**Hand-over note: visit to a regional public catering service**

The service buys for school, hospital and care-home kitchens by tender. Its cooks shape nigiri bases by hand, which is slow and uneven. It wants a table-top machine that turns vinegared rice into nigiri bases by itself. With other regions joining, expect about 300 a year. Price weighs as much as quality in the tender, so this is a middle-priced product.

**Output**
- 1,200 bases an hour, each 53 x 26 x 22 mm and 20 g.
- Takes 1 kg of rice at a filling.
- Holds four finished bases within the server's reach, then waits until they are taken.
- At least three repeatable firmness settings, changed without tools.

**Place and carrying**
- At most 220 mm wide and 450 mm deep, under a shelf 500 mm above the counter. It may be drawn forward for filling.
- One person carries it between kitchens, sometimes filled. At most 8 kg empty. Whatever it is carried by must hold a pull of 206 N.
- Kitchen air of 15 to 40 °C, with steam and vinegar. The machine is wiped, never hosed; IP20 is enough.

**Supply**
- The kitchens' stock adapter: 24 V DC, 3 A, 5.5 x 2.1 mm plug. The machine may draw 13 W in normal work.

**Cleaning and upkeep**
- Agency staff clean it daily. Everything the rice passes through must come off without tools, and must not go back in a way that spoils the product.
- The tender asks for conformity with EN 1672-2 on hygiene.
- Bearings and seals must be catalogue items that the service's own workshop can change.

**Safety**
- A server's fingers must not reach a point that can crush them.
- Opening any cover stops the drive. Closing it, or the return of power, must not start it.

The designer's answer:

Sizes are in mm: x across the front, y back from the turntable's axis, z up from the bench.

## Setting the beat

1. **Six pockets, four places.** 1,200 an hour is one ball in 3 s. Two forming rollers with six pockets each turn 60° a ball, or 3.3 rpm. A turntable with four places turns 90°, or 5 rpm. One motor and fixed gears hold that ratio of 1.5. A second motor for the table would need its own driver and a home position. A plunger in a mould box must fill, press and eject in turn, with sliding parts to wash; rollers do all three at once.

2. **Stacked, not spread.** The hopper is 132 wide and the table 160. Side by side they need 292, and the limit is 220. So the rice falls from hopper through rollers to table, in a body 170 wide, with half the table under it.

## Making loose rice dense

3. **Feed more than the pockets take.** The gap is 53 between the upper feed rollers and 21 between the lower ones. While one ball forms, the lower rollers can offer π × 47 / 4 = 37 mm of strand; the forming tips take π × 50.8 / 6 = 27 mm. The feed must therefore slip. Two current-limited motors could do that, at the cost of two more gearboxes and drivers.

4. **One spring sets firmness.** Two acetal gears, one for each feed pair, sit between friction washers on a common shaft. At mark 3 the spring gives 60 N, so each gear slips at 2 × 0.27 × 60 N × 6.6 mm = 0.21 N m. Four marks run from 35 to 73 N. All gears behind the rear plate are acetal and run dry, which keeps grease off the linings.

## Sharing one motor's torque

5. **Budget at the forming gear, at the worst setting:**
   - Gearmotor: 1.5 N m × 51/17 = 4.5 N m, about 4.2 after losses.
   - Both feed pairs slipping at mark 4: 2 × 0.26 × 3 = 1.6 N m before losses.
   - Table held by a hand: a sprung detent lets go at about 0.4 N m, which costs 0.4 / 2 × 3 = 0.6 N m. It drops in again in step.
   - At most 2 N m remain to cut the strand, less the idlers' losses.

6. **Shafts.** The rollers overhang, so that they slide off forwards. At the current limit the pair gets 7 N m, 3.5 each, which is 138 N at a 25.4 tip radius. The roller's middle lies 44.7 ahead of the front bearing: 6.2 N m, or 123 MPa in an 8 mm shaft. Bearings are 608, 30 apart; the front one carries 138 × 74.7/30 = 344 N from the roller's push alone.

7. **Gears.** Motor pinion and forming gears are 42CrMo4: 275 N on an 8 mm face gives about 115 MPa at the pinion's roots. The pinion's journal runs in a bronze bush, which relieves the gearhead.

## Parts that go back right after washing

8. **Rollers.** HDPE releases rice and is easily machined. Each forming roller has a hexagon bore with a flat under every pocket. However it goes on, on either side, its tips meet those of its mate.

9. **Roller plates.** Four studs carry both plates. The lower two stand at 138 and 143, so a plate fits one way only. Over 25 K the HDPE back plate grows 130 × 25 × 0.00018 = 0.6 between studs; its level slots give 0.8. The front plate drops on by keyholes.

## Keeping rice out of the gears

10. **One wall.** A stainless bulkhead divides wet from dry. Six lip seals close its shafts and are changed from the front. A sloping guard under the hopper drains spills forward, and a raised collar with a seal protects the table's spindle.

## Fingers at the serving side

11. **Shrouds that trip.** The forming rollers' outer sides move upward, and could carry a finger towards the feed rollers. Shrouds inside the front cover leave about 3 mm beside the tips. A finger pushed against one lifts the cover, and its switch opens.

12. **Start only by hand.** Switches for front cover, lid and back cover, and a stop button, lie in series with a relay's coil. The relay holds itself in only after start is pressed.

## Carrying

13. **Load past the plastic.** Grips moulded into the sides would hang the machine on screws in ABS. Instead a copolyester strap, 26 x 6, turns on steel sleeves fixed to ears of the bulkhead. It has to hold 206 N. With the hand spread over 90 of the 178 span, and no help from the corners, 103 N × 66.5 mm / 156 mm³ = 44 MPa. Wave springs hold the strap upright.

## Supply and cables

14. The board stands in the dry bay on the floor. Plugs differ by duty; only the lid and back switches, which lie in series, share a kind. Two switch cables pass the guard in grommets, and no cable crosses a moving joint. An optical sensor halts the motor when the first of four balls comes round.

## Making, at 300 a year

- **ABS moulding** for base, side panels and both covers, whose ribs and hooks would be costly to cut. Walls lean by 1°, most ribs by 0.5°.
- **ABS sheet, cut and bent hot:** lid and bay guard. The strap is made likewise from copolyester; the front roller plate is routed from it.
- **304 sheet, laser-cut, and bent where needed:** floor, bulkhead, ties, hopper, clutch plates and badge. Hopper and bulkhead get a baked PTFE coat.
- **6061 plate, milled and bored:** the two bearing plates.
- **HDPE, turned or milled:** rollers, table and back roller plate, with broached bores in the rollers.
- **303 bar, turned:** shafts, studs, spacers, roller drivers and sleeves.
- **Hobbed gears:** steel, brass and acetal.
- **Acetal, turned or milled:** table bearing block, detent collar and knob.
- **Small pieces:** cover cap milled and magnet cup turned from ABS, window cut from acrylic, springs coiled, circuit board etched and soldered.
- **Bought:** gearmotor, bevel pair, bearings, seals, friction washers, sensor, switches, plugs and fasteners.

## Assembly and service

1. Floor plate with feet, table bearing block and spindle; then bulkhead and bearing carrier.
2. Table drive, roller shafts with timing dots in line, clutch shaft, idlers.
3. Rear bearings and rear plate; seals from the front; motor, feed gears, clutch.
4. Board, base, side panels with the guard between them, sealant, handle, back cover.
5. Table, back plate, rollers, front plate, front cover, hopper, lid. Cleaning reverses this.

## Check against the brief

- **1,200 an hour:** missed over a full hour. The gearing gives a ball in 3 s at 10 rpm of the gearmotor, but 1 kg lasts only 50 balls, and each refill stops the drive. 1,200 × 3 s fills the hour, so the speed control must let the gearmotor reach its rated 12 rpm, or 2.5 s a ball. That leaves 3,600 − 1,200 × 2.5 = 600 s for 24 refills, 25 s each; if a timed refill takes longer, a faster gearmotor of the same torque is needed. Ball size and weight: to be tested with rice.
- **1 kg filling:** about 1.4 litres above the lower rollers, only just enough for loose rice. To be tested; there is no stirrer if rice bridges.
- **Waits at four:** to be tested.
- **Firmness:** met, four marks. The knob is behind the back cover, so changing it stops work.
- **Size:** met. 194 wide over the pivot screws, 340 deep (about 374 with the handle folded back), 443 high with it upright.
- **Mass:** met. I aimed at 6 kg; the pieces add up to about 6.7.
- **Pull of 206 N:** missed by the sum; to be proof-loaded once changed. The ears twist at about 130 MPa, just above the least shear yield of soft 304, about 120, and the strap's 44 MPa is near the 50 or so at which copolyester yields. The springs' 1.7 N m barely exceeds the 1.6 that the hanging, filled machine asks. A 2 mm bulkhead brings the ears to 103 N × 16 mm / 32 mm³ = 52 MPa, an 8 mm strap bends at 44 × (6/8)² = 25 MPa, and the springs must press twice as hard. That adds about 0.3 kg and 4 mm of width.
- **Supply:** met, with a 5.5 x 2.1 jack. **13 W:** met in normal work up to the gearmotor's rated 12 rpm, 0.46 A × 24 V = 11 W; to be tested with a faster one. At the motor's current limit, in a jam, it takes 16 W.
- **IP20:** met for the electrical bay; its vents are 3 high. **Steam and vinegar at 15 to 40 °C:** to be tested.
- **Tool-free cleaning, no wrong refitting:** met; the forming rollers fit either way round, the plates one way only. EN 1672-2: to be assessed.
- **Catalogue bearings and seals:** missed in part. Ball bearings, bush and lip seals are catalogue items; the table's plain bearings are bored in an acetal block made for this machine. It must take catalogue bushes instead.
- **Finger safety:** to be tested. **Stop on opening:** missed with the lid, else to be tested; a lid tipped up about its left edge keeps its magnet near the switch. It needs a second switch in series, under the bay guard at the right rear corner, with its magnet on a longer cup. **No self-start:** met by the circuit, though a relay contact that welds shut would defeat both. A second relay must break the feed too, and start must work only once both have dropped out. With all covers shut, the machine does run on when a ball is taken.
- **Price:** not costed.

Other weak spots: a hard object that jams one roller alone doubles its shaft stress to about 245 MPa, or more if it lies near the roller's front end, and the motor's thermal protector resets by itself.

None of these changes is in the model that follows. Next, all before release:

1. Redraw what the machine hangs by, and pull it.
2. Rewire the stop circuit, and try every cover.
3. Time refills, then choose the gearmotor.
4. Redraw the table block.

design.py (build123d, millimetres) builds the pieces and their assembly, and ends with product, the parts list, where each made piece names the folder of its shop programs. Its other words: bodies: what moves as one, the first standing still; joins: how the copies of a body hold; joints: a tree, each at 0 in the pose drawn; after: joints that move first; holds_by: the pair that keeps a setting, or hand, or load; lifts_off: kept on by its weight, or free to be pulled out; loose: taken away before the rest moves; stops: copies that meet at the end of a range; couples: gears, screws, belts and cables; followers: pushed along until they touch; springs: their two ends; cables: drawn only; order: each copy with the way it comes from, and how far; show: about six seconds of the product at work; in_place: wound, tied or threaded where it sits; limbs: a latch, tab or flap that bends as part of its piece; carries: the load of its use; yearly: how many are made in a year; spec: the ratings, loads, sizes and flows of such a product; drives: what moves each axis; tools: tool points with their payload. Part 1 of 4:

FILE: design.py
"""Portable nigiri robot: one 24 V gearmotor turns two pairs of feed rollers, a pair of forming rollers and a turntable."""

import math
from functools import cache

from build123d import *


# x runs across the front, y to the back from the turntable's axis, z up from the bench.
# Shafts, gears and roller and bearing plates are built along their own z, and turned to lie along y when they are fitted.

# ---- Housing
HALF_W = 85
HEIGHT = 350
FOOT_H = 5
SEAM_Y = 28  # front cover to side panels
BACK_SEAM_Y = 249
BACK_Y = 260
ROOF_R, ROOF_Y = 520, 137  # the top is one arc, highest at ROOF_Y
SEAM_GAP = 0.2
FRAME_GAP = 0.6  # mouldings to the bent bulkhead
PANEL_T = 4
INNER_X = HALF_W - PANEL_T
WALL = 3
RIB, ROOT_R = 2.4, 0.6
DRAFT, RIB_DRAFT, SHUT_DRAFT = 1, 0.5, 3  # walls lean to leave their moulds
CORNER_R = 24
CHIN_Z, COVE_Z, COVE_Y, COVE_R = 87, 119, 23.5, 36
CHIN_T, CHIN_W = 1.8, 120  # the lower edge is thinner where the forming rollers and the falling ball pass it
WINDOW_W, WINDOW_H, WINDOW_R, WINDOW_Z = 107, 118, 10, 185
PANE_T, PANE_LAP = 2, 5
BADGE_W, BADGE_H, BADGE_R, BADGE_Z = 78, 24, 3, 290
BADGE_T, BADGE_SINK = 1, 0.5
CAP_Z, SHELF_W = 327, 120
NOTCH_W, NOTCH_D, NOTCH_R = 40, 13, 8
LID_T, LEDGE_H = 3, 3
NOSE_Y, TOE_Y, DECK_Z, DECK_T = 16, 19, 23, 2.5
DRUM_D, DRUM_Z, DECK_R = 130, 39, 1
COLLAR_D, COLLAR_Z, COLLAR_FOOT_Z, SPINDLE_PASS = 19, 40.5, 35, 8.3  # its hole centres the base on the spindle
BEAD, GUARD_BEAD = 3, 2  # sealant round the deck and the bulkhead, and along the bay guard
SKIDS, SKID_R, SKID_L, SKID_T, SKID_GAP = 6, 56, 8, 1.5, 1  # catch the table when a hand leans on it
BOSS_D, PILOT_D, TAPPER_HOLE = 7.6, 2.8, 4.2  # for 3.5 thread-forming screws
LUG_X, LUG_YS, LUG_H = 75, (40, 160, 228), 13
BASE_BOSSES = [(s * x, y) for x, y in ((71, 0), (62, 56)) for s in (-1, 1)]
HOOK_X, HOOK_Y, HOOK_ZS = 75.6, 37, (150, 295)
HOOK_T, HOOK_DROP, HOOK_RISE, PEG_D, PEG_PLAY = 2.8, 7, 16, 4, 0.3
HOOK_LIFT = HOOK_DROP + PEG_D / 2 + 0.3
HOOK_FOOT_W, HOOK_ROOT_R, COVER_ROOT_R, BLEND_SINK = 8, WALL / 2, WALL / 4, 0.05  # blend the hooks, and the shrouds and the magnet's boss, into the cover's wall
JAW_W = 7  # the rigid jaw behind each peg takes a pull on the cover, with 3 MPa at 20 N
CATCH_T, CATCH_L, CATCH_SLIT, CATCH_FOOT = 2.8, 20, 1.3, 6  # a spring finger in front of each peg only keeps the cover down; about 10 N lift it
BARB_R, BARB_DROP, BARB_LAP, BARB_TOP = 1.6, 2.4, 0.9, 1.4
CATCH_Y, JAW_Y = (HOOK_Y + s * (PEG_D + PEG_PLAY) / 2 for s in (-1, 1))
CATCH_ROOT = BARB_DROP + CATCH_L  # below the peg
# Two shrouds on the cover shut the way up the outer sides of the forming rollers, 3 from their tips. They are a trip guard too:
# a finger that a pocket carries against one lifts the cover, which is free to rise by HOOK_LIFT, and its switch opens within 6.5
SHROUD_X, SHROUD_YS, SHROUD_Z, SHROUD_T, SHROUD_WEB, SHROUD_GAP = 53, (12, 77.5), 109, 2.8, 19, 0.8
TIE_X, TIE_ZS, TIE_W, TIE_LEG = 79.5, (45, 290), 18, 8
WELL_D = 40
VENT_W, VENT_H, VENT_PITCH, VENT_ZS = 60, 3, 8, (95, 250)

# ---- Handle
PIVOT_Y, PIVOT_Z = 132, 243
STRAP_W, STRAP_T, STRAP_EDGE_R, EYE_R, EYE_BLEND = 26, 6, 0.6, 27, 75
GRIP_H, GRIP_R = 200, 27  # pivot to top face; inside radius of the bends
PIVOT_D, PIVOT_HOLE, PIVOT_FLANGE_D, PIVOT_FLANGE_T = 10, 10.3, 18, 1.5
PIVOT_BORE, PIVOT_KEY_W, PIVOT_KEY_H, PIVOT_KEY_PLAY, PIVOT_SCREW_L = 6.4, 3, 1, 0.3, 25
STRAP_GAP = 1
STRAP_X = HALF_W + STRAP_GAP
# A friction spring behind each eye; the two hold 1.7 N m, and the filled machine, hanging 6 degrees nose down, asks 1.6
WAVE_BORE, WAVE_D, WAVE_T, WAVE_SEAT_D, WAVE_SEAT = 11, 18, 0.4, 18.6, 1.6
WAVE_H = WAVE_SEAT + STRAP_GAP + 0.2  # drawn 0.2 into the handle

# ---- Rice path
BALL = (53, 26, 22)
END_PLAY = 0.3
ROLLER_L = BALL[0] - 2 * END_PLAY  # the plates stand one ball's length apart
BACK_PLATE_Y, BACK_PLATE_T, FRONT_PLATE_T = 79, 8, 8
ROLLER_Y = BACK_PLATE_Y - END_PLAY - ROLLER_L
FRONT_PLATE_Y = ROLLER_Y - END_PLAY - FRONT_PLATE_T
BALL_R = ROLLER_Y + ROLLER_L / 2  # the balls lie where the rollers drop them, 1 inside the table's rim
PLATE_X, PLATE_R = 73, 6
BACK_PLATE_ZS, FRONT_PLATE_ZS = (90, 236), (110, 246)
LIP_Z, LIP_T = 121, 2  # the front plate's lower edge is rebated to clear the cover's cove
PLATE_NOTCH = (SHROUD_X - 1.5, SHROUD_Z + SHROUD_T + HOOK_LIFT + 0.9, 4.5)  # x, z and radius of its lower corners, which clear the shrouds
KEYHOLE_DROP, KEYHOLE_W = 7, 5.3
KEYHOLE_SEAT_W, KEYHOLE_SEAT = 10, 0.5  # milled to size from the rice face, so that sheet of any thickness within its tolerance fits the studs' necks
FORM_D, POCKETS, POCKET_R, POCKET_U, POCKET_END = 50.8, 6, 10, 22.5, 5.5
FORM_A = 10  # the tips stand so many degrees short of meeting
DRIVER_AF, DRIVER_PLAY, DRIVER_LEAD = 12, 0.1, 1.25  # hexagon with a flat under each pocket
FEED_D = 47  # 1.7 between an upper and a lower roller, less than a grain
FLUTES, FLUTE_R, FLUTE_DEPTH = 16, 6.5, 1.2
RING_D, RING_W, RING_DEPTH = 24, 6, 3
ROLLER_BORE, HEX_AF, HEX_L, HEX_PLAY, FEED_GRIP = 8.2, 7, 10, 0.15, 25
TABLE_D, TABLE_T, TABLE_Z, TABLE_EDGE_R = 160, 8, 52, 2
TABLE_HUB_D, TABLE_HUB_H, TABLE_BORE, TABLE_SOCKET = 32, 3, 8.05, 9
CROSS_L, CROSS_W, CROSS_DEPTH, VEE_DEPTH = 16, 3.2, 7, 5.5
HOPPER_X, HOPPER_Y, HOPPER_T, HOPPER_R = 66, 31, 0.6, 1
HOPPER_Z, HOPPER_TOP, HOPPER_LIP_X, HOPPER_LIP_YS, HOPPER_LIP_R = 237, 330, 77.5, (40, 118), 4
CHEEK_Z = 232.5  # the side walls reach down to 2 from the upper rollers
RIM_Z = 326  # their top edge beside the lips; behind these they rise to 3 under the lid
CHUTE_Y, CHUTE_ANGLE, CHUTE_L, CHUTE_END = BACK_PLATE_Y - 1, 45, 145, 4  # holds 1 kg of loose rice: 1.4 litres from the lower rollers to the rim
HOPPER_KEY_Y, HOPPER_KEY_X, REST_X = 88, 74, 71
KEY_W, KEY_H, KEY_TIP, KEY_FOOT, KEY_PLAY = 9, 9, 1.2, 1.5, 0.6  # pointed, so that it draws the hopper home from 4 either way
HEM_Z, HEM_R, HEM_L = 327, 0.6, 5
GUARD_T, GUARD_R, GUARD_GAP, GUARD_START, GUARD_Z = 1.5, 12, 1, 3, 315  # roof of the drive bay, under the hopper
GUARD_FALL, GUARD_END_Y, UPSTAND_Z, UPSTAND_R = 3, BACK_Y - WALL - 1, 332, 3  # it drains to the front, from an upstand behind the lid's rear seam
GROOVE_RIB, GROOVE_END_Y = 2, BACK_SEAM_Y - 2
GROMMET_X, GROMMETS_UP, GROMMET_BORE, GROMMET_HOLE, GROMMET_D, GROMMET_RIM = -71, (44, 58), 3, 6, 9, 1.5  # for the cables of the cover and lid switches

# ---- Frame
SHEET, BEND_R = 1.2, 1.2
FLOOR_Z, TIE_Y = FOOT_H + SHEET, BACK_SEAM_Y + SEAM_GAP - SHEET
BULKHEAD_Y = BACK_PLATE_Y + BACK_PLATE_T
BULKHEAD_X, BULKHEAD_TOP, FLANGE_W, EAR_R = 75, 241, 14, 12
TAB_X, TAB_W, TAB_Y, TAB_L = 42, 28, 75, 19
CARRIER_Y, CARRIER_T = BULKHEAD_Y + SHEET, 12
GAP_Y, GAP = CARRIER_Y + CARRIER_T, 24
REAR_Y, REAR_T = GAP_Y + GAP, 8
BAY_Y = REAR_Y + REAR_T
# The lower studs stand above the forming rollers, where they make no nip, and at two heights, so that a roller plate fits one way only
SPACERS_AT = [(-65, 138), (65, 143), (-65, 178), (65, 178)]
STUD_D, STUD_NECK_D, STUD_HEAD_L, STUD_PLAY, STUD_THREAD_L = 8, 5, 4, 0.2, 20
SPACER_D, SPIGOT_D, SPIGOT_L, SPIGOT_SINK = 11, 8, 3, 3.5
FEET = [(s * x, y) for x, y in ((50, -8), (56, 232)) for s in (-1, 1)]
M4_HOLE, M5_HOLE = 4.5, 5.5
CLINCH_D, CLINCH_H, CLINCH_HOLE = 7.9, 2, 5.4
WELD_NUT_W, WELD_NUT_H, WELD_NUT_HOLE = 10, 5, 6.6  # DIN 928 M6
STANDOFF_D, STANDOFF_L = 4.2, 8

# ---- Gear train: spur gears of module 1
PINION, FORM_GEAR, IDLER, LOWER_GEAR, UPPER_GEAR, LOWER_CLUTCH, UPPER_CLUTCH = 17, 51, 34, 68, 52, 34, 24
BACKLASH, FACE, PINION_FACE = 0.12, 8, 10
DISH_D, DISH_DEPTH = 40, 4  # lightens the forming gears
TIMING_R, TIMING_D, TIMING_DEPTH = 22, 2, 0.6  # the dots of the two forming gears stand in one line when the rollers' tips meet
HUB_D, HUB_L, SMALL_HUB_D, PIN_D = 20, 8, 14, 3
SHAFT_D, COLLAR_SHAFT_D, TRANSFER_D, SEAT_PLAY = 8, 10, 6, 0.02
SEAT_GRIP, HOUSING_PLAY, SEAT_RAMP = 0.009, 0.01, 0.4  # bearings are tight on their m5 shafts, and slide in their H7 housings
BEARING_608, LIP_SEAL, BUSH = (8, 22, 7), (8, 14, 4), (8.03, 12, 8)
BEARING_PROUD, BEARING_FLOAT, BUSH_GRIP = 0.5, 0.3, 0.02
SHAFT_HOLE, RING_RELIEF, RELIEF_DEPTH, DRIVER_PASS = 9, 16, 0.5, 15
SEAL_PASS, SEAL_STOP_D, SEAL_LEAD, SEAL_LEAD_ANGLE = 16, 11, 0.6, 30  # a seal passes the bulkhead freely, is led into the carrier and stops on a shoulder
PLATE_WING = [(40, 102, 8), (72, 130, 6), (72, 150, 4), (52, 156, 4), (52, 165, 4), (72, 171, 4), (72, 190, 8), (62, 228, 12)]  # right edge of both bearing plates
CARRIER_FOOT = [(-38, 72, 8), (-13, 66, 6), (-11, 7, 4), (11, 7, 4), (19, 38, 10), (8, 72, 10), (10, 97, 6)]
CARRIER_WINDOWS = [(s * 32, 141.5, 32, 16) for s in (-1, 1)] + [(s * 30, 189.5, 32, 14) for s in (-1, 1)] + [(0, 132, 16, 22)]  # x, z, width, height
REAR_FOOT = [(-53, 110, 6), (-53, 55, 6), (4, 55, 6), (4, 99, 6)]
REAR_WINDOWS = [(s * 36, 141.5, 26, 16) for s in (-1, 1)] + [(s * 36, 189.5, 26, 14) for s in (-1, 1)] + [(0, 164, 32, 60)]
AXLE_L, AXLE_THREAD_L, AXLE_PLAY, AXLE_BORE = 12, 11, 0.1, 8.1
BEVEL_M, BEVEL_PINION, BEVEL_WHEEL, BEVEL_FACE = 0.8, 20, 40, 5.5


def toward(centre, distance, angle):
    """The point at that distance and angle from centre."""
    return centre[0] + distance * math.cos(math.radians(angle)), centre[1] + distance * math.sin(math.radians(angle))


def heading(a, b):
    return math.degrees(math.atan2(b[1] - a[1], b[0] - a[0]))


def between(a, ra, b, rb, side):
    """The centre that lies ra from a and rb from b, to the left (1) or right (-1) of the way from a to b."""
    d = math.dist(a, b)
    return toward(a, ra, heading(a, b) + side * math.degrees(math.acos((ra * ra + d * d - rb * rb) / (2 * ra * d))))


def mesh(a, b):
    """Centre distance of two gears."""
    return (a + b) / 2


# Shaft centres (x, z)
FORM_Z, LOWER_Z, TRANSFER_Z = 117, 166, 16.5
FORM_AT = [(s * FORM_GEAR / 2, FORM_Z) for s in (-1, 1)]
LOWER_AT = [(s * LOWER_GEAR / 2, LOWER_Z) for s in (-1, 1)]
UPPER_Z = LOWER_Z + math.sqrt(mesh(LOWER_GEAR, LOWER_CLUTCH) ** 2 - ((LOWER_GEAR - UPPER_CLUTCH) / 2) ** 2)
UPPER_AT = [(s * (UPPER_CLUTCH / 2 + mesh(UPPER_GEAR, UPPER_CLUTCH)), UPPER_Z) for s in (-1, 1)]
ROLLERS_AT = FORM_AT + LOWER_AT + UPPER_AT
CLUTCH_AT, UPPER_IDLER_AT = (-UPPER_CLUTCH / 2, UPPER_Z), (UPPER_CLUTCH / 2, UPPER_Z)
TRANSFER_AT = (0, TRANSFER_Z)
MOTOR_AT = toward(FORM_AT[0], mesh(FORM_GEAR, PINION), -90)
FEED_IDLER_AT = toward(FORM_AT[0], mesh(FORM_GEAR, IDLER), 66)
TABLE_IDLER_AT = toward(MOTOR_AT, mesh(PINION, IDLER), -28)
IDLERS_AT = [FEED_IDLER_AT, between(FEED_IDLER_AT, IDLER, CLUTCH_AT, mesh(IDLER, PINION), -1),
             TABLE_IDLER_AT, between(TABLE_IDLER_AT, IDLER, TRANSFER_AT, mesh(IDLER, PINION), 1)]

# Stations along the shafts
SHOULDER_Y, REAR_SHOULDER_Y = GAP_Y + BEARING_PROUD, REAR_Y - BEARING_PROUD
TRAIN_Y = SHOULDER_Y + 1.5  # front face of the forming gears
PINION_L = BEARING_PROUD + PINION_FACE + HUB_L
HUB_END_Y = SHOULDER_Y + PINION_L
TRAIN_PIN_Y = HUB_END_Y - HUB_L / 2
PLATE_T, LINING_T, CLUTCH_D, CLUTCH_FLAT = 2, 1, 18, 3
RECESS_D, RECESS, CLUTCH_BOSS_D = CLUTCH_D + 0.4, 1.5, 22  # each lining lies in a recess of its gear, which the plate closes
UPPER_Y = BAY_Y + 3.5
CLUTCH_Y = UPPER_Y + RECESS - LINING_T - PLATE_T
FEED_PIN_Y = UPPER_Y + FACE + HUB_L / 2
LOWER_Y = UPPER_Y + FACE + HUB_L
LOWER_CLUTCH_Y = UPPER_Y + FACE + 2 * (LINING_T - RECESS) + PLATE_T
LINING_YS = (CLUTCH_Y + PLATE_T, UPPER_Y + FACE - RECESS, LOWER_CLUTCH_Y + RECESS - LINING_T, LOWER_Y + FACE - RECESS)
PLATE_YS = (CLUTCH_Y, LINING_YS[1] + LINING_T, LINING_YS[3] + LINING_T)
SLEEVE_Y, SLEEVE_D, SLEEVE_BORE, SLEEVE_FLOOR = PLATE_YS[2] + PLATE_T, 20, 16, 1.5
SPRING_D, SPRING_WIRE, SPRING_COILS, SPRING_FREE, SPRING_L = 14, 1.6, 6, 38.5, 26.5  # 35, 48, 60 and 73 N at marks 1 to 4; each gear slips at 0.21 N m at mark 3
SPRING_Y = SLEEVE_Y + SLEEVE_FLOOR
MARK_PITCH, MARK_W, MARK_DEPTH = 2.5, 0.6, 0.3  # drawn at mark 3: two marks softer, one harder
KNOB_Y, KNOB_D, KNOB_L, SKIRT_D, SKIRT_L = SPRING_Y + SPRING_L, 32, 14, 24, 16
SLEEVE_GAP = MARK_PITCH + 1  # the knob meets the shaft's shoulder first, so that it can't lock the clutch
SLEEVE_L = KNOB_Y - SLEEVE_GAP - SLEEVE_Y
CLIP_Y = KNOB_Y + KNOB_L + 2 * MARK_PITCH
KNOB_STOP_Y = KNOB_Y - MARK_PITCH
CLUTCH_THREAD_Y, CLUTCH_END_Y = KNOB_STOP_Y + 2, CLIP_Y + 3
FEED_TIP_Y, FORM_TIP_Y = ROLLER_Y + ROLLER_L - FEED_GRIP, 50
DRIVER_Y, DRIVER_END_Y, DRIVE_PIN_Y = ROLLER_Y + 1, BULKHEAD_Y - 1, 62
MOTOR_PINION_Y, MOTOR_HUB_END_Y, MOTOR_TIP_Y, MOTOR_PIN_Y = GAP_Y - BUSH[2], BAY_Y - 6, BAY_Y - 19, BAY_Y - 12
MOTOR_FLANGE, MOTOR_FLANGE_T, MOTOR_BOLTS, MOTOR_PILOT, MOTOR_L = 50, 5, 40, 22, 98
MOTOR_SCREWS = [(MOTOR_AT[0] + i * MOTOR_BOLTS / 2, MOTOR_AT[1] + k * MOTOR_BOLTS / 2) for i in (-1, 1) for k in (-1, 1)]

# Table drive
BLOCK_X, BLOCK_YS, BLOCK_H, BLOCK_STEP, BLOCK_POST_D = 18, (-11, 37), 16.7, 2.4, 16
BLOCK_WINDOW_W, BLOCK_WINDOW_YS, BLOCK_RECESS_D = 20, (8.5, 24.1), 38
BLOCK_SCREWS = [(s * 13, y) for y in (-3, 31) for s in (-1, 1)]
# The block's tail runs back under the deck, and ends in a pilot that sits in the bearing carrier
TAIL_X, TAIL_H, TAIL_END_Y, CHANNEL_W = 9, 13.8, BULKHEAD_Y - 0.3, 7.5
TAIL_PILOT_D, TAIL_PILOT_PLAY, TAIL_PILOT_END_Y, TAIL_PASS = 12, 0.05, SHOULDER_Y - 0.2, 12.8
BEVEL_PINION_END, BEVEL_PINION_SCREW, BEVEL_PINION_TOE = 24, 20.5, 11.5  # from the apex
BEVEL_WHEEL_END, BEVEL_WHEEL_SCREW, BEVEL_WHEEL_TOE = 18, 14.5, 6.5
BEVEL_PINION_HUB, BEVEL_WHEEL_HUB, SET_SCREW_D, SET_SCREW_L = 12, 16, 4, 4
FLAT_L, FLAT_DEPTH = 6, 0.5  # under each set screw
SPINDLE_Z, SPINDLE_HEAD_D, SPINDLE_HEAD_H = FLOOR_Z + 0.4, 11, 2
TABLE_HUB_Z = TABLE_Z - TABLE_T - TABLE_HUB_H
SPINDLE_TOP, TABLE_PIN_Z = TABLE_HUB_Z + TABLE_SOCKET, TABLE_HUB_Z + CROSS_DEPTH - 1.8
# Overload detent: the table pinion runs free, and drives its shaft through the 45 degree ridge of a sprung collar. It cams out at about
# 0.4 N m on the table (5 N at the rim) and drops in half a turn later, so that the table stays in step with the rollers
TABLE_PINION_FACE, TABLE_PINION_L, DETENT_BORE = 9, 12, 8.05
RIDGE_H, RIDGE_TIP, RIDGE_GAP = 1.4, 1, 0.2
DETENT_L, DETENT_SLOT_W, DETENT_SLOT_L, DETENT_TRAVEL = 10.4, 3.2, 5.5, 1.8
DETENT_SPRING_D, DETENT_WIRE, DETENT_COILS, DETENT_FREE, DETENT_SPRING_L = 12, 1.2, 4, 18, 12  # 22 N, and 26 N on the crest
DETENT_Y = TRAIN_Y + TABLE_PINION_L + RIDGE_GAP - RIDGE_H
DETENT_SPRING_Y = DETENT_Y + DETENT_L
DETENT_PIN_Y = DETENT_SPRING_Y - DETENT_SLOT_L + DETENT_TRAVEL + PIN_D / 2
DETENT_CLIP_Y = DETENT_SPRING_Y + DETENT_SPRING_L
SMALL_CLIP, LARGE_CLIP = (4, 9, 0.7), (7, 14, 0.9)  # DIN 6799: groove, outside, thickness

# ---- Electrics
BOARD_W, BOARD_D, BOARD_T, BOARD_R, BOARD_AT, BOARD_INSET = 90, 66, 1.6, 2, (-12, 193), 5
BOARD_Z = FOOT_H + STANDOFF_L
BOARD_HOLES = [(i * (BOARD_W / 2 - BOARD_INSET), k * (BOARD_D / 2 - BOARD_INSET)) for i in (-1, 1) for k in (-1, 1)]
# Each duty has its own kind of plug, so that no lead fits where it does harm; only the lid and back switches, which lie in series, share one
# pins, pitch, how far the pins lie behind the middle, size of the header, size of the plug up to its top when mated
PLUG_KINDS = {"Two-way plug": (2, 2.5, 0.525, (7.4, 5.75, 7), (5.7, 4.1, 10)),  # JST XH
              "Three-way plug": (3, 2.5, 0.525, (9.9, 5.75, 7), (8.2, 4.1, 10)),  # JST XH
              "Four-way plug": (4, 2.5, 0.525, (12.4, 5.75, 7), (10.7, 4.1, 10)),  # JST XH
              "Cover plug": (2, 2.5, 0, (7.5, 6.4, 7.6), (5.8, 4.5, 9.8)),  # JST XA
              "Supply plug": (2, 3.96, 0.55, (7.86, 8.5, 9.4), (7.86, 6.8, 16.5)),  # JST VH
              "Switch plug": (2, 7.92, 0.55, (11.82, 8.5, 9.4), (11.82, 6.8, 16.5)),  # JST VH, three ways with no middle pin
              "Motor plug": (2, 3, 0.4, (9.65, 5.8, 9.9), (6.85, 5.3, 17.6))}  # Molex Micro-Fit 3.0
PLUGS = {"J1": (-28, 27, "Supply plug"), "J2": (-14, 27, "Switch plug"), "J3": (-28, -27, "Cover plug"), "J4": (-11, -27, "Three-way plug"),
         "J5": (26, 27, "Motor plug"), "J6": (-25.5, -19, "Two-way plug"), "J7": (-23, -11, "Two-way plug"), "J8": (-17, -3, "Four-way plug")}  # x, y, kind
POWER_PIN_HOLE = 1.7  # for the square posts of the JST VH headers
SENSOR_AT, SENSOR_D, SENSOR_L, SENSOR_OUT = (-61, 65), 12, 42, 8
SWITCH_AT, SWITCH_HOLE, JACK_AT, JACK_HOLE = (200, 85), (13, 19.2), (200, 52), 8.2  # y, z on the left panel
BUTTONS_AT, BUTTON_D, BUTTON_L, BUTTON_TAG = [(116, 100), (146, 100)], 16, 20, 2.5  # stop and start, at the front of the dry bay
INLET_W, INLET_ZS, INLET_T = 24, (40, 99), 2  # the wall is thinner where the rocker snaps in
REED, REED_BOLTS, REED_BOLT_LINE = (28.6, 19, 6.4), 16, 10
REED_BOSS_H, REED_HOLE, REED_PILOT = 6, 3.2, 2.3
# Guard switches on the left panel: (y, z) of the sensing end, and the way in which the body runs from there
COVER_REED, LID_REED, BACK_REED = ((31, 258), 0), ((62, 326), -90), ((248, 200), 180)
REEDS = (COVER_REED, LID_REED, BACK_REED)
REED_HOLES = [(REED[0] / 2 + s * REED_BOLTS / 2, -REED_BOLT_LINE) for s in (-1, 1)]
REED_SCREWS = [toward(toward(at, along, angle), across, angle + 90) for at, angle in REEDS for along, across in REED_HOLES]
MAGNET_X, MAGNET_D, MAGNET_L, MAGNET_Y, MAGNET_PLAY = -71, 8, 4, 27, 0.16
TRIP_MAGNET_D, TRIP_MAGNET_L, TRIP_OFFSET = 5, 3, 3  # the cover's magnet is small and stands above its switch, so that a short rise opens it
MAGNET_BOSS_D = TRIP_MAGNET_D + 4
MAGNET_AT, BACK_MAGNET_AT, BACK_MAGNET_Y = (MAGNET_X, COVER_REED[0][1] + TRIP_OFFSET), (MAGNET_X, BACK_REED[0][1]), BACK_Y - WALL - MAGNET_L
CUP_D, CUP_L, CUP_FLOOR = 12, 8.5, 1.5  # shuts the lid's magnet in
CLIPS_AT, CLIP_BORE, CLIP_RISE = [(176, 170), (176, 120)], 8, 6

ON_FLOOR = (Align.CENTER, Align.CENTER, Align.MIN)
HANGING = (Align.CENTER, Align.CENTER, Align.MAX)


# ================================================================ Sketch helpers
def roof(y, below=0):
    """Height of the top arc at y, or of an arc that far inside it."""
    return HEIGHT - ROOF_R + math.sqrt((ROOF_R - below) ** 2 - (y - ROOF_Y) ** 2)


def tan(angle):
    return math.tan(math.radians(angle))


def rounded(corners):
    """A polygon of (x, y) or (x, y, radius) corners."""
    with BuildSketch() as outline:
        with BuildLine():
            Polyline([c[:2] for c in corners], close=True)
        make_face()
        for x, y, radius in (c for c in corners if len(c) == 3):
            fillet(outline.vertices().sort_by_distance((x, y, 0))[0], radius)
    face = outline.sketch.face()
    return Sketch([face if face.normal_at().Z > 0 else -face])


def both_sides(half):
    """The corners of a symmetric outline from those of its right half."""
    return half + [(-c[0], *c[1:]) for c in reversed(half)]


def section(profile):
    """The half section of a turned piece from its (radius, z) corners."""
    return Plane.XZ * rounded(profile)


def roof_band(y0, y1, top, bottom):
    """A strip between two arcs under the top, in (y, z)."""
    with BuildSketch() as band:
        with Locations((ROOF_Y, HEIGHT - ROOF_R)):
            Circle(ROOF_R - top)
            Circle(ROOF_R - bottom, mode=Mode.SUBTRACT)
        with Locations(((y0 + y1) / 2, HEIGHT)):
            Rectangle(y1 - y0, 100, mode=Mode.INTERSECT)
    return band.sketch


def above_roof():
    """All that lies above the top arc, in (y, z)."""
    return roof_band(-10, BACK_Y + 10, -30, 0)


def facing_back(y):
    """A sketch plane at y whose x and y are the product's x and z; it extrudes to the front."""
    return Plane.XZ.offset(-y)


def roots(part, plane, inside):
    """The edges round the ribs and bosses that stand on a part's face in that plane, at the places for which inside holds."""
    faces = [f for f in part.faces().filter_by(plane) if abs(plane.to_local_coords(f.center()).Z) < 0.001]
    return [edge for face in faces for wire in face.inner_wires() if inside(wire.bounding_box().center()) for edge in wire.edges()]


# ================================================================ Housing
def toe_y(z):
    """The seam between nose and side panel leans by the draft of the base's shut-off."""
    return TOE_Y - (DECK_Z - z) * tan(SHUT_DRAFT)


def panel_outline():
    toe_r = SEAM_Y - TOE_Y
    with BuildSketch() as outline:
        with BuildLine():
            Polyline((TOE_Y, DECK_Z), (toe_y(FOOT_H), FOOT_H), (BACK_SEAM_Y, FOOT_H), (BACK_SEAM_Y, roof(BACK_SEAM_Y)))
            ThreePointArc((BACK_SEAM_Y, roof(BACK_SEAM_Y)), (ROOF_Y, HEIGHT), (SEAM_Y, roof(SEAM_Y)))
            Line((SEAM_Y, roof(SEAM_Y)), (SEAM_Y, DECK_Z + toe_r))
            RadiusArc((SEAM_Y, DECK_Z + toe_r), (TOE_Y, DECK_Z), toe_r)
        make_face()
    return outline.sketch


FOOT_LUGS, TIE_LUGS = (Plane.XY.offset(FLOOR_Z - 1), LUG_YS), (facing_back(TIE_Y + 1), TIE_ZS)


def lug_cores(mouth, places):
    """The screw holes and core-outs of a row of lugs on the right panel."""
    with BuildPart() as cores:
        with BuildSketch(mouth):
            with Locations([(LUG_X, v) for v in places]):
                Circle(PILOT_D / 2 + 0.05)
            with Locations([(INNER_X - 1.5, v) for v in places]):
                Rectangle(2.8, 3.6)
        extrude(amount=LUG_H + 2, taper=RIB_DRAFT)
    return cores.part


@cache
def make_right_panel():
    inner = Plane.YZ.offset(INNER_X)
    with BuildPart() as panel:
        extrude(inner * panel_outline(), amount=PANEL_T, dir=(1, 0, 0), taper=DRAFT)
        # Ledge for the lid
        extrude(inner * roof_band(SEAM_Y + 3, BACK_SEAM_Y - 3, LID_T, LID_T + RIB), amount=LEDGE_H, dir=(-1, 0, 0))
        # Rest for the hopper, with a hollow pointed key that sets it fore and aft
        rest_z = HOPPER_TOP - HOPPER_T
        with BuildSketch(inner):
            with Locations((sum(HOPPER_LIP_YS) / 2, rest_z - RIB / 2)):
                Rectangle(HOPPER_LIP_YS[1] - HOPPER_LIP_YS[0], RIB)
        extrude(amount=REST_X - INNER_X, taper=RIB_DRAFT)
        with BuildSketch(inner):
            with Locations((HOPPER_KEY_Y, rest_z)):
                add(rounded(both_sides([(KEY_W / 2, -1), (KEY_W / 2, KEY_FOOT), (KEY_TIP / 2, KEY_H)])))
                add(rounded(both_sides([(KEY_W / 2 - 2, -1), (KEY_W / 2 - 2, KEY_FOOT - 0.5), (KEY_TIP / 2, KEY_H / 2)])), mode=Mode.SUBTRACT)
        extrude(amount=HOPPER_KEY_X - INNER_X, taper=RIB_DRAFT)
        # Splash rib in front of the bulkhead's edge
        front, back = BULKHEAD_Y - FRAME_GAP - RIB, BULKHEAD_Y - FRAME_GAP
        splash_rib = rounded([(front, DECK_Z + 0.5), (back, DECK_Z + 0.5), under_guard(back, 2 * SEAM_GAP), under_guard(front, 2 * SEAM_GAP)])
        extrude(inner * splash_rib, amount=INNER_X - PLATE_X - 0.8, dir=(-1, 0, 0), taper=RIB_DRAFT)
        # Groove for the bay guard
        extrude(inner * guard_band(SEAM_GAP + GROOVE_RIB, GROOVE_END_Y), amount=LEDGE_H, dir=(-1, 0, 0))
        extrude(inner * guard_band(SEAM_GAP, BACK_Y), amount=LEDGE_H, dir=(-1, 0, 0), mode=Mode.SUBTRACT)
        # Pegs for the front cover's hooks
        with BuildSketch(inner):
            with Locations([(HOOK_Y, z) for z in HOOK_ZS]):
                Circle(PEG_D / 2)
        extrude(amount=PLATE_X + 0.8 - INNER_X, taper=RIB_DRAFT)
        with BuildSketch(inner):
            with Locations([(HOOK_Y, z) for z in HOOK_ZS]):
                Rectangle(10, RIB)
        extrude(amount=HOOK_X + HOOK_T / 2 - INNER_X, taper=RIB_DRAFT)
        # Pivot boss, and the seat of the handle's spring
        with BuildSketch(inner):
            with Locations((PIVOT_Y, PIVOT_Z)):
                Circle(PIVOT_HOLE / 2 + RIB)
        extrude(amount=BULKHEAD_X - INNER_X, taper=DRAFT)
        for d, end in ((WAVE_SEAT_D, HALF_W), (PIVOT_HOLE, BULKHEAD_X)):
            with BuildSketch(Plane.YZ.offset(HALF_W - WAVE_SEAT)):
                with Locations((PIVOT_Y, PIVOT_Z)):
                    Circle(d / 2)
            extrude(amount=end - HALF_W + WAVE_SEAT, taper=-RIB_DRAFT, mode=Mode.SUBTRACT)
        # Lugs for the screws of the floor plate and the rear ties
        with BuildSketch(inner):
            with Locations([(y, FLOOR_Z + LUG_H / 2) for y in LUG_YS]):
                Rectangle(BOSS_D, LUG_H)
            with Locations([(TIE_Y - LUG_H / 2, z) for z in TIE_ZS]):
                Rectangle(LUG_H, BOSS_D)
        extrude(amount=LUG_X - BOSS_D / 2 - INNER_X, taper=RIB_DRAFT)
        fillet(roots(panel.part, inner, lambda at: at.Z < HOPPER_TOP + 5), ROOT_R)
        add([lug_cores(*FOOT_LUGS), lug_cores(*TIE_LUGS)], mode=Mode.SUBTRACT)
    return panel.part


def inlet_recess():
    """The hollow behind switch and socket."""
    with BuildPart() as recess:
        with BuildSketch(Plane.YZ.offset(INLET_T - HALF_W)):
            with Locations((SWITCH_AT[0], sum(INLET_ZS) / 2)):
                RectangleRounded(INLET_W, INLET_ZS[1] - INLET_ZS[0], 4)
        extrude(amount=PANEL_T - INLET_T, taper=-60)
    return recess.part


@cache
def make_left_panel():
    inner = Plane.YZ.offset(-INNER_X)
    with BuildPart() as panel:
        add(mirror(make_right_panel(), Plane.YZ, mode=Mode.PRIVATE))
        # Cut-outs for a 13 x 19.2 rocker switch and an M8 barrel socket
        add(inlet_recess(), mode=Mode.SUBTRACT)
        with BuildSketch(inner.offset(INLET_T - PANEL_T)):
            with Locations(SWITCH_AT):
                Rectangle(*SWITCH_HOLE)
            with Locations(JACK_AT):
                Circle(JACK_HOLE / 2)
        extrude(amount=-INLET_T, taper=-DRAFT, mode=Mode.SUBTRACT)
        # Holes for two 16 mm push buttons
        with BuildSketch(inner):
            with Locations(BUTTONS_AT):
                Circle(BUTTON_D / 2 + 0.1)
        extrude(amount=-PANEL_T, taper=-DRAFT, mode=Mode.SUBTRACT)
        # Bosses for the three guard switches
        with BuildSketch(inner):
            with Locations(REED_SCREWS):
                Circle(BOSS_D / 2)
        extrude(amount=REED_BOSS_H, taper=DRAFT)
        fillet(roots(panel.part, inner, lambda at: any(math.dist((at.Y, at.Z), boss) < 1 for boss in REED_SCREWS)), ROOT_R)
        with BuildSketch(inner.offset(REED_BOSS_H)):
            with Locations(REED_SCREWS):
                Circle(REED_PILOT / 2 + 0.05)
        extrude(amount=-REED_BOSS_H - 1.2, taper=RIB_DRAFT, mode=Mode.SUBTRACT)
    return panel.part


COVER_END_Y = SEAM_Y - SEAM_GAP


def cover_plan(inset, end=COVER_END_Y):
    """The front cover seen from above, inset from its outside."""
    side = lambda y: HALF_W - inset - (COVER_END_Y - y) * tan(DRAFT)
    return rounded(both_sides([(side(inset), inset, CORNER_R - inset), (side(end), end)]))


def cover_body(inset, end=COVER_END_Y):
    """The front cover as a solid, inset from its outside and open upward."""
    centre = between((0, COVE_Z), COVE_R, (COVE_Y, CHIN_Z), COVE_R, -1)
    with BuildPart() as body:
        extrude(Pos(0, 0, CHIN_Z) * cover_plan(inset, end), amount=HEIGHT - CHIN_Z)
        with BuildSketch(Plane.YZ):
            with Locations(centre):
                Circle(COVE_R + inset)
        extrude(amount=HALF_W, both=True, mode=Mode.SUBTRACT)
        fillet(body.edges(Select.NEW).filter_by(lambda edge: edge.bounding_box().size.Z > 0.1 or edge.center().Z > CHIN_Z + 1), 1)
    return body.part


def hook_slot(z):
    """What is open in a hook, in (y, z): the slot, the way in under the jaw, and the slits that free the finger with its barb."""
    slit_y, barb_y = CATCH_Y - CATCH_T - CATCH_SLIT / 2, HOOK_Y - PEG_D / 2 + BARB_LAP - BARB_R
    slit_z = z - BARB_DROP + BARB_TOP + CATCH_SLIT / 2
    with BuildSketch() as slot:
        with Locations((HOOK_Y, z - 5.2)):
            SlotCenterToCenter(10, PEG_D + PEG_PLAY, rotation=90)
        with Locations((CATCH_Y, z - HOOK_DROP)):
            Rectangle(PEG_D + JAW_W + 1, CATCH_ROOT + CATCH_FOOT - HOOK_DROP + 1, align=(Align.MIN, Align.MAX))
        add([SlotCenterPoint(((a[0] + slit_y) / 2, (a[1] + slit_z) / 2), a, CATCH_SLIT, mode=Mode.PRIVATE) for a in ((slit_y, z - CATCH_ROOT - CATCH_SLIT / 2), (HOOK_Y, slit_z))])
        with Locations((barb_y, z - BARB_DROP)):
            Circle(BARB_R - 0.05, mode=Mode.SUBTRACT)
    return slot.sketch


HOOK_END_Y = JAW_Y + JAW_W
HOOK_TAPER = HOOK_END_Y * tan(RIB_DRAFT)


def room_round_hooks():
    """The inside of the cover seen from above, at the height of the hooks, with its corners rounded at their roots."""
    root, tip = HOOK_T / 2, HOOK_T / 2 - HOOK_TAPER
    with BuildSketch() as room:
        add(cover_plan(WALL - BLEND_SINK, BULKHEAD_Y))
        for x in (-HOOK_X, HOOK_X):
            add(rounded([(x - root, 0), (x + root, 0), (x + tip, HOOK_END_Y), (x - tip, HOOK_END_Y)]), mode=Mode.SUBTRACT)
        # The narrow side takes the smaller radius, which keeps a lump and its sink mark off the cover's corner
        for side, radius in ((-1, HOOK_ROOT_R), (1, COVER_ROOT_R)):
            fillet(room.vertices().filter_by(lambda v: 0 < side * (abs(v.X) - HOOK_X) < HOOK_T and v.Y < CORNER_R), radius)
    return room.sketch


def shroud_section(side):
    """A shelf with a rounded edge toward the roller, and the web that stiffens it along the side panel, in (x, z)."""
    x, top, foot = INNER_X - SHROUD_GAP, SHROUD_Z + SHROUD_T, SHROUD_Z - SHROUD_WEB
    corners = [(SHROUD_X, SHROUD_Z, 1), (x - SHROUD_T, SHROUD_Z, 1.5), (x - SHROUD_T, foot, 1), (x, foot, 1), (x, top, 1.5 + SHROUD_T), (SHROUD_X, top, 1)]
    return rounded([(side * u, v, radius) for u, v, radius in corners])


def chin_relief():
    """The room behind the thin middle of the cover's lower edge."""
    with BuildPart() as relief:
        with BuildSketch(facing_back(COVE_Y + CHIN_T)):
            with Locations((0, CHIN_Z)):
                Rectangle(CHIN_W, COVE_Z - CHIN_Z, align=(Align.CENTER, Align.MIN))
        extrude(amount=-WALL)
    return relief.part


@cache
def make_front_cover():
    with BuildPart() as inside:
        # Hooks
        for z in HOOK_ZS:
            low, high = z - CATCH_ROOT - CATCH_FOOT, z + HOOK_RISE
            outline = rounded([(0, low), (HOOK_END_Y, low + HOOK_TAPER), (HOOK_END_Y, high - HOOK_TAPER), (0, high)])
            for x in (-HOOK_X, HOOK_X):
                extrude(Plane.YZ.offset(x) * outline, amount=HOOK_FOOT_W / 2, both=True)
        extrude(room_round_hooks(), amount=HEIGHT, dir=(0, 0, 1), mode=Mode.SUBTRACT)
        for z in HOOK_ZS:
            extrude(Plane.YZ * hook_slot(z), amount=HALF_W, both=True, mode=Mode.SUBTRACT)
        # Shrouds beside the forming rollers
        for side in (-1, 1):
            extrude(facing_back(SHROUD_YS[0]) * shroud_section(side), amount=SHROUD_YS[1] - SHROUD_YS[0], dir=(0, 1, 0), taper=RIB_DRAFT)
        # Shelf for the cap
        with BuildSketch(facing_back(0)):
            with Locations((0, CAP_Z - 1)):
                Rectangle(SHELF_W, 2)
        extrude(amount=-12, taper=RIB_DRAFT)
        # Boss for the cover switch's magnet
        with BuildSketch(facing_back(0)):
            with Locations(MAGNET_AT):
                Circle(MAGNET_BOSS_D / 2)
        extrude(amount=-MAGNET_Y, taper=RIB_DRAFT)
        with BuildSketch(facing_back(MAGNET_Y)):
            with Locations(MAGNET_AT):
                Circle((TRIP_MAGNET_D + MAGNET_PLAY) / 2)
        extrude(amount=TRIP_MAGNET_L, taper=RIB_DRAFT, mode=Mode.SUBTRACT)
        with BuildSketch(facing_back(MAGNET_Y)):
            with Locations(MAGNET_AT):
                Circle(TRIP_MAGNET_D / 2 - 0.6)
        extrude(amount=MAGNET_Y, taper=RIB_DRAFT, mode=Mode.SUBTRACT)
        add(cover_body(WALL / 2, BULKHEAD_Y), mode=Mode.INTERSECT)
    with BuildPart() as cover:
        add(cover_body(0))
        add([cover_body(WALL, SEAM_Y + 5), chin_relief()], mode=Mode.SUBTRACT)
        extrude(Plane.YZ * above_roof(), amount=HALF_W + 1, both=True, mode=Mode.SUBTRACT)
        with BuildSketch(facing_back(WALL)):
            with Locations((0, WINDOW_Z)):
                RectangleRounded(WINDOW_W, WINDOW_H, WINDOW_R)
        extrude(amount=WALL, taper=-DRAFT, mode=Mode.SUBTRACT)
        with BuildSketch(facing_back(BADGE_SINK)):
            with Locations((0, BADGE_Z)):
                RectangleRounded(BADGE_W + 1.6, BADGE_H + 1.6, BADGE_R + 0.8)
        extrude(amount=BADGE_SINK, mode=Mode.SUBTRACT)
        add(inside.part)
        # Blends at the roots of shelf, shrouds and boss
        seams = cover.edges(Select.NEW)
        shelf = seams.filter_by(lambda edge: abs(edge.center().X) < SHELF_W / 2 + 1 and edge.center().Z > BADGE_Z)
        shrouds = seams.filter_by(lambda edge: edge.center().Z < COVE_Z)
        boss = seams.filter_by(lambda edge: math.dist((edge.center().X, edge.center().Z), MAGNET_AT) < MAGNET_BOSS_D / 2 + 0.5)
        fillet(shelf, ROOT_R)
        fillet(shrouds + boss, COVER_ROOT_R)
    return cover.part


def cap_outline():
    """The strip that closes the top of the front cover, with the finger notch for the lid."""
    with BuildSketch() as outline:
        add(cover_plan(WALL + 0.15))
        add(rounded(both_sides([(NOTCH_W / 2 - 3, COVER_END_Y - NOTCH_D, NOTCH_R), (NOTCH_W / 2 + 1, COVER_END_Y + 3)])), mode=Mode.SUBTRACT)
    return outline.sketch


CAP_SLOPE = math.degrees(math.asin((ROOF_Y - SEAM_Y / 2) / ROOF_R))


def make_cover_cap():
    with BuildPart() as cap:
        extrude(cap_outline(), amount=15)
        split(bisect_by=Plane((0, SEAM_Y / 2, roof(SEAM_Y / 2) - CAP_Z - 0.1)).rotated((CAP_SLOPE, 0, 0)), keep=Keep.BOTTOM)
    return cap.part


def pane_outline():
    with BuildSketch() as outline:
        RectangleRounded(WINDOW_W + 2 * PANE_LAP, WINDOW_H + 2 * PANE_LAP, WINDOW_R)
    return outline.sketch


def make_window():
    with BuildPart() as pane:
        extrude(pane_outline(), amount=PANE_T)
    return pane.part


def badge_outline():
    with BuildSketch() as outline:
        RectangleRounded(BADGE_W, BADGE_H, BADGE_R)
    return outline.sketch


def make_badge():
    with BuildPart() as badge:
        extrude(badge_outline(), amount=BADGE_T)
    return badge.part


LID_X = INNER_X - 0.4
LID_ANGLES = [math.degrees(math.asin((y - ROOF_Y) / r)) for y, r in ((SEAM_Y + 0.3, ROOF_R), (BACK_SEAM_Y - 0.3, ROOF_R))]


def make_lid():
    """Its origin is the middle of its top at the crest."""
    centre = (0, -ROOF_R)
    with BuildPart() as lid:
        with BuildSketch(Plane.YZ):
            with Locations(centre):
                Circle(ROOF_R)
                Circle(ROOF_R - LID_T, mode=Mode.SUBTRACT)
            add(rounded([centre, *(toward(centre, ROOF_R + 50, 90 - a) for a in LID_ANGLES)]), mode=Mode.INTERSECT)
        extrude(amount=LID_X, both=True)
    return lid.part


CUP_BORE = MAGNET_D + 0.1
CUP_PROFILE = [(0, -CUP_L), (CUP_D / 2 - 0.6, -CUP_L), (CUP_D / 2, 0.6 - CUP_L), (CUP_D / 2, 0), (CUP_BORE / 2, 0), (CUP_BORE / 2, CUP_FLOOR - CUP_L), (0, CUP_FLOOR - CUP_L)]


def make_magnet_cup():
    """Its origin is the middle of the rim, which is cemented under the lid."""
    return turned(CUP_PROFILE)


BACK_COVER_Y = BACK_SEAM_Y + SEAM_GAP


def back_body(inset):
    """The back cover as a solid, inset from its outside."""
    with BuildPart() as body:
        with BuildSketch(facing_back(BACK_COVER_Y)):
            with Locations((0, (FOOT_H + inset + HEIGHT) / 2)):
                Rectangle(2 * (HALF_W - inset), HEIGHT - FOOT_H - inset)
        extrude(amount=BACK_COVER_Y - BACK_Y + inset, taper=DRAFT)
        extrude(Plane.YZ * roof_band(BACK_SEAM_Y - 5, BACK_Y + 5, -30, inset), amount=HALF_W + 1, both=True, mode=Mode.SUBTRACT)
        fillet(body.faces().sort_by(Axis.Y)[-1].edges(), 2 - inset / 3)
        # Wells for the thumbscrews
        with BuildSketch(facing_back(BACK_COVER_Y + WALL - inset)):
            with Locations([(0, z) for z in TIE_ZS]):
                Circle(WELL_D / 2 + inset)
        extrude(amount=BACK_COVER_Y - BACK_Y, taper=-3, mode=Mode.SUBTRACT)
        fillet([edge for edge in body.edges(Select.LAST).filter_by(GeomType.CIRCLE) if edge.radius > WELL_D / 2 - 1 and edge.center().Y > BACK_COVER_Y + 1], 1)
    return body.part

def make_back_cover():
    with BuildPart() as cover:
        add(back_body(0))
        add(back_body(WALL), mode=Mode.SUBTRACT)
        # Screw holes and vents
        with BuildSketch(facing_back(BACK_Y)):
            with Locations([(0, z) for z in TIE_ZS]):
                Circle(M4_HOLE / 2 + 0.25)
            with Locations([(0, z) for z in VENT_ZS]), GridLocations(0, VENT_PITCH, 1, 4):
                SlotOverall(VENT_W, VENT_H)
        extrude(amount=BACK_Y - BACK_SEAM_Y, mode=Mode.SUBTRACT)
        # Ring for the guard switch's magnet
        with BuildSketch(facing_back(BACK_Y - WALL)):
            with Locations(BACK_MAGNET_AT):
                Circle(MAGNET_D / 2 + 1.8)
        extrude(amount=MAGNET_L, taper=DRAFT)
        fillet(roots(cover.part, facing_back(BACK_Y - WALL), lambda at: math.dist((at.X, at.Z), BACK_MAGNET_AT) < 1), ROOT_R)
        with BuildSketch(facing_back(BACK_MAGNET_Y)):
            with Locations(BACK_MAGNET_AT):
                Circle((MAGNET_D + MAGNET_PLAY) / 2)
        extrude(amount=-MAGNET_L, taper=RIB_DRAFT, mode=Mode.SUBTRACT)
    return cover.part


def nose_outline(inset, end):
    """The half-round nose and the straight that follows it, seen from above."""
    with BuildSketch() as outline:
        with BuildLine():
            x = HALF_W - inset
            ThreePointArc((-x, NOSE_Y), (0, NOSE_Y - x), (x, NOSE_Y))
            Polyline((x, NOSE_Y), (x, end), (-x, end), (-x, NOSE_Y))
        make_face()
    return outline.sketch


def base_body(inset):
    """Nose, deck and drum as a solid, inset from the outside."""
    with BuildPart() as body:
        extrude(Pos(0, 0, FOOT_H) * nose_outline(inset, BULKHEAD_Y + 10), amount=DECK_Z - FOOT_H - inset, dir=(0, 0, 1), taper=DRAFT)
        with BuildSketch(Plane.XY.offset(DECK_Z - inset)):
            Circle(DRUM_D / 2 - inset)
        extrude(amount=DRUM_Z - DECK_Z, taper=DRAFT)
        fillet([edge for edge in body.edges() if edge.bounding_box().min.Z > DECK_Z - inset - 0.1 and edge.bounding_box().size.Z < 0.1], DECK_R)
    return body.part


def under_deck(reach):
    """The open sides and rear of the base, in (y, z)."""
    low, high = FOOT_H - 1, DECK_Z - DECK_T
    return rounded([(toe_y(low) - SEAM_GAP, low), (reach, low), (reach, high), (toe_y(high) - SEAM_GAP, high)])


def make_base():
    with BuildPart() as base:
        add(base_body(0))
        add(base_body(DECK_T), mode=Mode.SUBTRACT)
        extrude(Plane.YZ * under_deck(BULKHEAD_Y + 20), amount=HALF_W + 1, both=True, mode=Mode.SUBTRACT)
        # Behind the nose the deck runs between the side panels, up to the bulkhead
        x, y0, y1 = INNER_X - SEAM_GAP, toe_y(DECK_Z - DECK_T) - SEAM_GAP, BULKHEAD_Y - FRAME_GAP
        extrude(rounded(both_sides([(x, y1), (x, y0), (HALF_W + 5, y0), (HALF_W + 5, y1 + 20)])), amount=DECK_Z + 1, mode=Mode.SUBTRACT)
        # Raised collar with the seat of a 8 x 14 x 4 lip seal
        with Locations((0, 0, DRUM_Z)):
            Cone(COLLAR_D / 2 + 1, COLLAR_D / 2, COLLAR_Z - DRUM_Z, align=ON_FLOOR)
        with Locations((0, 0, COLLAR_FOOT_Z)):
            Cone(COLLAR_D / 2 - 1, COLLAR_D / 2, DRUM_Z - DECK_T - COLLAR_FOOT_Z, align=ON_FLOOR)
            Cylinder(SPINDLE_PASS / 2, 10, align=ON_FLOOR, mode=Mode.SUBTRACT)
        with Locations((0, 0, COLLAR_Z)):
            Cylinder(LIP_SEAL[1] / 2, LIP_SEAL[2], align=HANGING, mode=Mode.SUBTRACT)
        # Skids under the table
        drum_top = Plane.XY.offset(DRUM_Z)
        with BuildSketch(drum_top):
            with PolarLocations(SKID_R, SKIDS):
                SlotOverall(SKID_L, SKID_T, rotation=90)
        extrude(amount=TABLE_Z - TABLE_T - SKID_GAP - DRUM_Z, taper=DRAFT)
        fillet(roots(base.part, drum_top, lambda at: math.hypot(at.X, at.Y) > SKID_R - 1), ROOT_R)
        # Screw bosses
        with BuildSketch(Plane.XY.offset(DECK_Z - DECK_T)):
            with Locations(BASE_BOSSES):
                Circle(BOSS_D / 2)
        extrude(amount=FLOOR_Z + DECK_T - DECK_Z, taper=DRAFT)
        fillet([edge for edge in base.edges(Select.LAST).filter_by(GeomType.CIRCLE) if abs(edge.radius - BOSS_D / 2) < 0.01], ROOT_R)
        with BuildSketch(Plane.XY.offset(FLOOR_Z)):
            with Locations(BASE_BOSSES):
                Circle(PILOT_D / 2 + 0.05)
        extrude(amount=DECK_Z - DECK_T - FLOOR_Z, taper=RIB_DRAFT, mode=Mode.SUBTRACT)
    return base.part


def make_seam_seal():
    """A cove of sealant from the deck to the side panels and the bulkhead, a bead up the back of each splash rib, one from the bulkhead's top to the bay guard, and the guard's bed in the panels."""
    rib_x, rib_back = PLATE_X + 0.8, BULKHEAD_Y - FRAME_GAP
    walls = lambda gap, front, *radius: both_sides([(INNER_X - gap, front), (INNER_X - gap, rib_back - RIB - gap, *radius), (rib_x - gap, rib_back - RIB - gap), (rib_x - gap, BULKHEAD_Y - gap)])
    with BuildPart() as seal:
        extrude(Pos(0, 0, DECK_Z) * rounded(walls(0, SEAM_Y, ROOT_R)), amount=BEAD, dir=(0, 0, 1))
        loft([Pos(0, 0, z) * rounded(walls(gap, SEAM_Y - 1)) for z, gap in ((DECK_Z, BEAD), (DECK_Z + BEAD, 0.4))], ruled=True, mode=Mode.SUBTRACT)
        with BuildSketch(Plane.XY.offset(DECK_Z)):
            for s in (-1, 1):
                add(rounded([(s * (rib_x - 0.3), rib_back), (s * (BULKHEAD_X + BEAD), rib_back), (s * BULKHEAD_X, rib_back + BEAD + 1), (s * (rib_x - 0.3), rib_back + BEAD + 1)]))
            with Locations((0, BULKHEAD_Y)):
                RectangleRounded(2 * BULKHEAD_X, FLANGE_W, BEND_R + SHEET, align=(Align.CENTER, Align.MIN), mode=Mode.SUBTRACT)
        extrude(amount=BULKHEAD_TOP - DECK_Z)
        with Locations((0, rib_back, BULKHEAD_TOP)):
            Box(2 * (BULKHEAD_X + BEAD), BEAD + 1, 4 * BEAD, align=(Align.CENTER, Align.MIN, Align.MIN))
        split(bisect_by=Plane((0, *under_guard(rib_back))).rotated((CHUTE_ANGLE, 0, 0)), keep=Keep.BOTTOM)
        # The guard is bedded in its grooves, and what wells out is smoothed to a bead that runs on to the upstand
        mouth, end = INNER_X - LEDGE_H, GUARD_END_Y - GUARD_T - UPSTAND_R
        bed = guard_band(SEAM_GAP, GROOVE_END_Y) - guard_band(0, BACK_Y)
        bead = rounded(guard_line(GUARD_BEAD, GUARD_START, end) + guard_line(0, GUARD_START, end)[::-1])
        for s in (-1, 1):
            extrude(Plane.YZ.offset(s * mouth) * bed, amount=LEDGE_H - ROOT_R, dir=(s, 0, 0))
            extrude(Plane.YZ.offset(s * mouth) * bead, amount=GUARD_BEAD, dir=(-s, 0, 0))
    return seal.part


def make_hole_seal():
    """A cove of sealant from the edge of a shaft's hole in the bulkhead to the face of its lip seal, smoothed below flush so that the roller plate lies flat."""
    return turned([(SEAL_PASS / 2 - 0.4, SEAM_GAP), (SEAL_PASS / 2, SEAM_GAP), (SEAL_PASS / 2, SHEET), (LIP_SEAL[1] / 2 - 0.8, SHEET)])


def strap_end(length):
    """One end of the handle's strap: the eye at the origin, the strap running up for that length."""
    w = STRAP_W / 2
    blend_r = (EYE_BLEND ** 2 + w * w - EYE_R ** 2) / (2 * (EYE_R - w))
    x, y = toward((0, 0), EYE_R, heading((0, 0), (w + blend_r, EYE_BLEND)))
    with BuildSketch() as outline:
        with BuildLine():
            ThreePointArc((-x, y), (0, -EYE_R), (x, y))
            RadiusArc((x, y), (w, EYE_BLEND), blend_r)
            Polyline((w, EYE_BLEND), (w, length), (-w, length), (-w, EYE_BLEND))
            RadiusArc((-w, EYE_BLEND), (-x, y), blend_r)
        make_face()
        Circle(PIVOT_HOLE / 2, mode=Mode.SUBTRACT)
    return outline.sketch


def make_handle():
    """Its origin lies midway between the pivots."""
    low, outer = -EYE_R - 1, STRAP_X + STRAP_T
    with BuildPart() as handle:
        bow = [(outer, low), (outer, GRIP_H, GRIP_R + STRAP_T), (-outer, GRIP_H, GRIP_R + STRAP_T), (-outer, low),
               (-STRAP_X, low), (-STRAP_X, GRIP_H - STRAP_T, GRIP_R), (STRAP_X, GRIP_H - STRAP_T, GRIP_R), (STRAP_X, low)]
        extrude(Plane.XZ * rounded(bow), amount=EYE_R + 1, both=True)
        extrude(Plane.YZ * strap_end(GRIP_H + 1), amount=outer + 1, both=True, mode=Mode.INTERSECT)
        # The cut edges are scraped round and flame-polished
        broad = [face for face in handle.faces() if abs(face.normal_at().Y) < 0.001 and face.area > STRAP_W * GRIP_R]
        rims = [edge for face in broad for edge in face.outer_wire().edges() if edge.geom_type != GeomType.LINE or edge.bounding_box().size.Y < 0.1]
        fillet(rims, STRAP_EDGE_R)
    return handle.part


PIVOT_L = STRAP_X + STRAP_T - BULKHEAD_X
PIVOT_PROFILE = [(PIVOT_BORE / 2, -PIVOT_L - PIVOT_KEY_H), (PIVOT_D / 2 - 0.4, -PIVOT_L - PIVOT_KEY_H), (PIVOT_D / 2, 0.4 - PIVOT_L - PIVOT_KEY_H), (PIVOT_D / 2, 0),
                 (PIVOT_FLANGE_D / 2, 0), (PIVOT_FLANGE_D / 2, PIVOT_FLANGE_T - 0.8), (PIVOT_FLANGE_D / 2 - 0.8, PIVOT_FLANGE_T),
                 (PIVOT_BORE / 2 + 0.3, PIVOT_FLANGE_T), (PIVOT_BORE / 2, PIVOT_FLANGE_T - 0.3)]


def make_pivot_sleeve():
    """The handle turns on it and rubs on its flange, under which its origin lies; its key takes that friction into the bulkhead's ear, past the screw."""
    with BuildPart() as sleeve:
        revolve(section(PIVOT_PROFILE), Axis.Z)
        with Locations([(s * (PIVOT_KEY_W + PIVOT_D) / 2, 0, -PIVOT_L) for s in (-1, 1)]):
            Box(PIVOT_D, PIVOT_D + 1, PIVOT_KEY_H, align=HANGING, mode=Mode.SUBTRACT)
    return sleeve.part


def pivot_hole():
    """The hole in an ear of the bulkhead, with the slot for the sleeve's key."""
    with BuildSketch() as hole:
        Circle(WELD_NUT_HOLE / 2)
        RectangleRounded(PIVOT_D + 2 * PIVOT_KEY_PLAY, PIVOT_KEY_W + PIVOT_KEY_PLAY, 0.4)
    return hole.sketch


# ================================================================ Rice path
def make_turntable():
    """Its origin is the middle of the hub's underside."""
    top, r = TABLE_HUB_H + TABLE_T, TABLE_D / 2
    with BuildPart() as table:
        revolve(section([(TABLE_BORE / 2 + 0.5, 0), (TABLE_HUB_D / 2, 0), (TABLE_HUB_D / 2, TABLE_HUB_H), (r, TABLE_HUB_H, TABLE_EDGE_R), (r, top, TABLE_EDGE_R), (0, top),
                         (0, TABLE_SOCKET), (TABLE_BORE / 2, TABLE_SOCKET), (TABLE_BORE / 2, 0.5)]), Axis.Z)
        # Crossed slots with upright flanks take the spindle's pin; their lead-ins meet in ridges, so that the table drops home at any angle
        for angle in (0, 90):
            with BuildSketch():
                SlotCenterToCenter(CROSS_L - CROSS_W, 2 * VEE_DEPTH, rotation=angle)
            extrude(amount=VEE_DEPTH - 1, taper=45, mode=Mode.SUBTRACT)
            with BuildSketch():
                SlotOverall(CROSS_L, CROSS_W, rotation=angle)
            extrude(amount=CROSS_DEPTH, mode=Mode.SUBTRACT)
    return table.part


POCKET_ANGLES = [(k + 0.5) * 360 / POCKETS for k in range(POCKETS)]
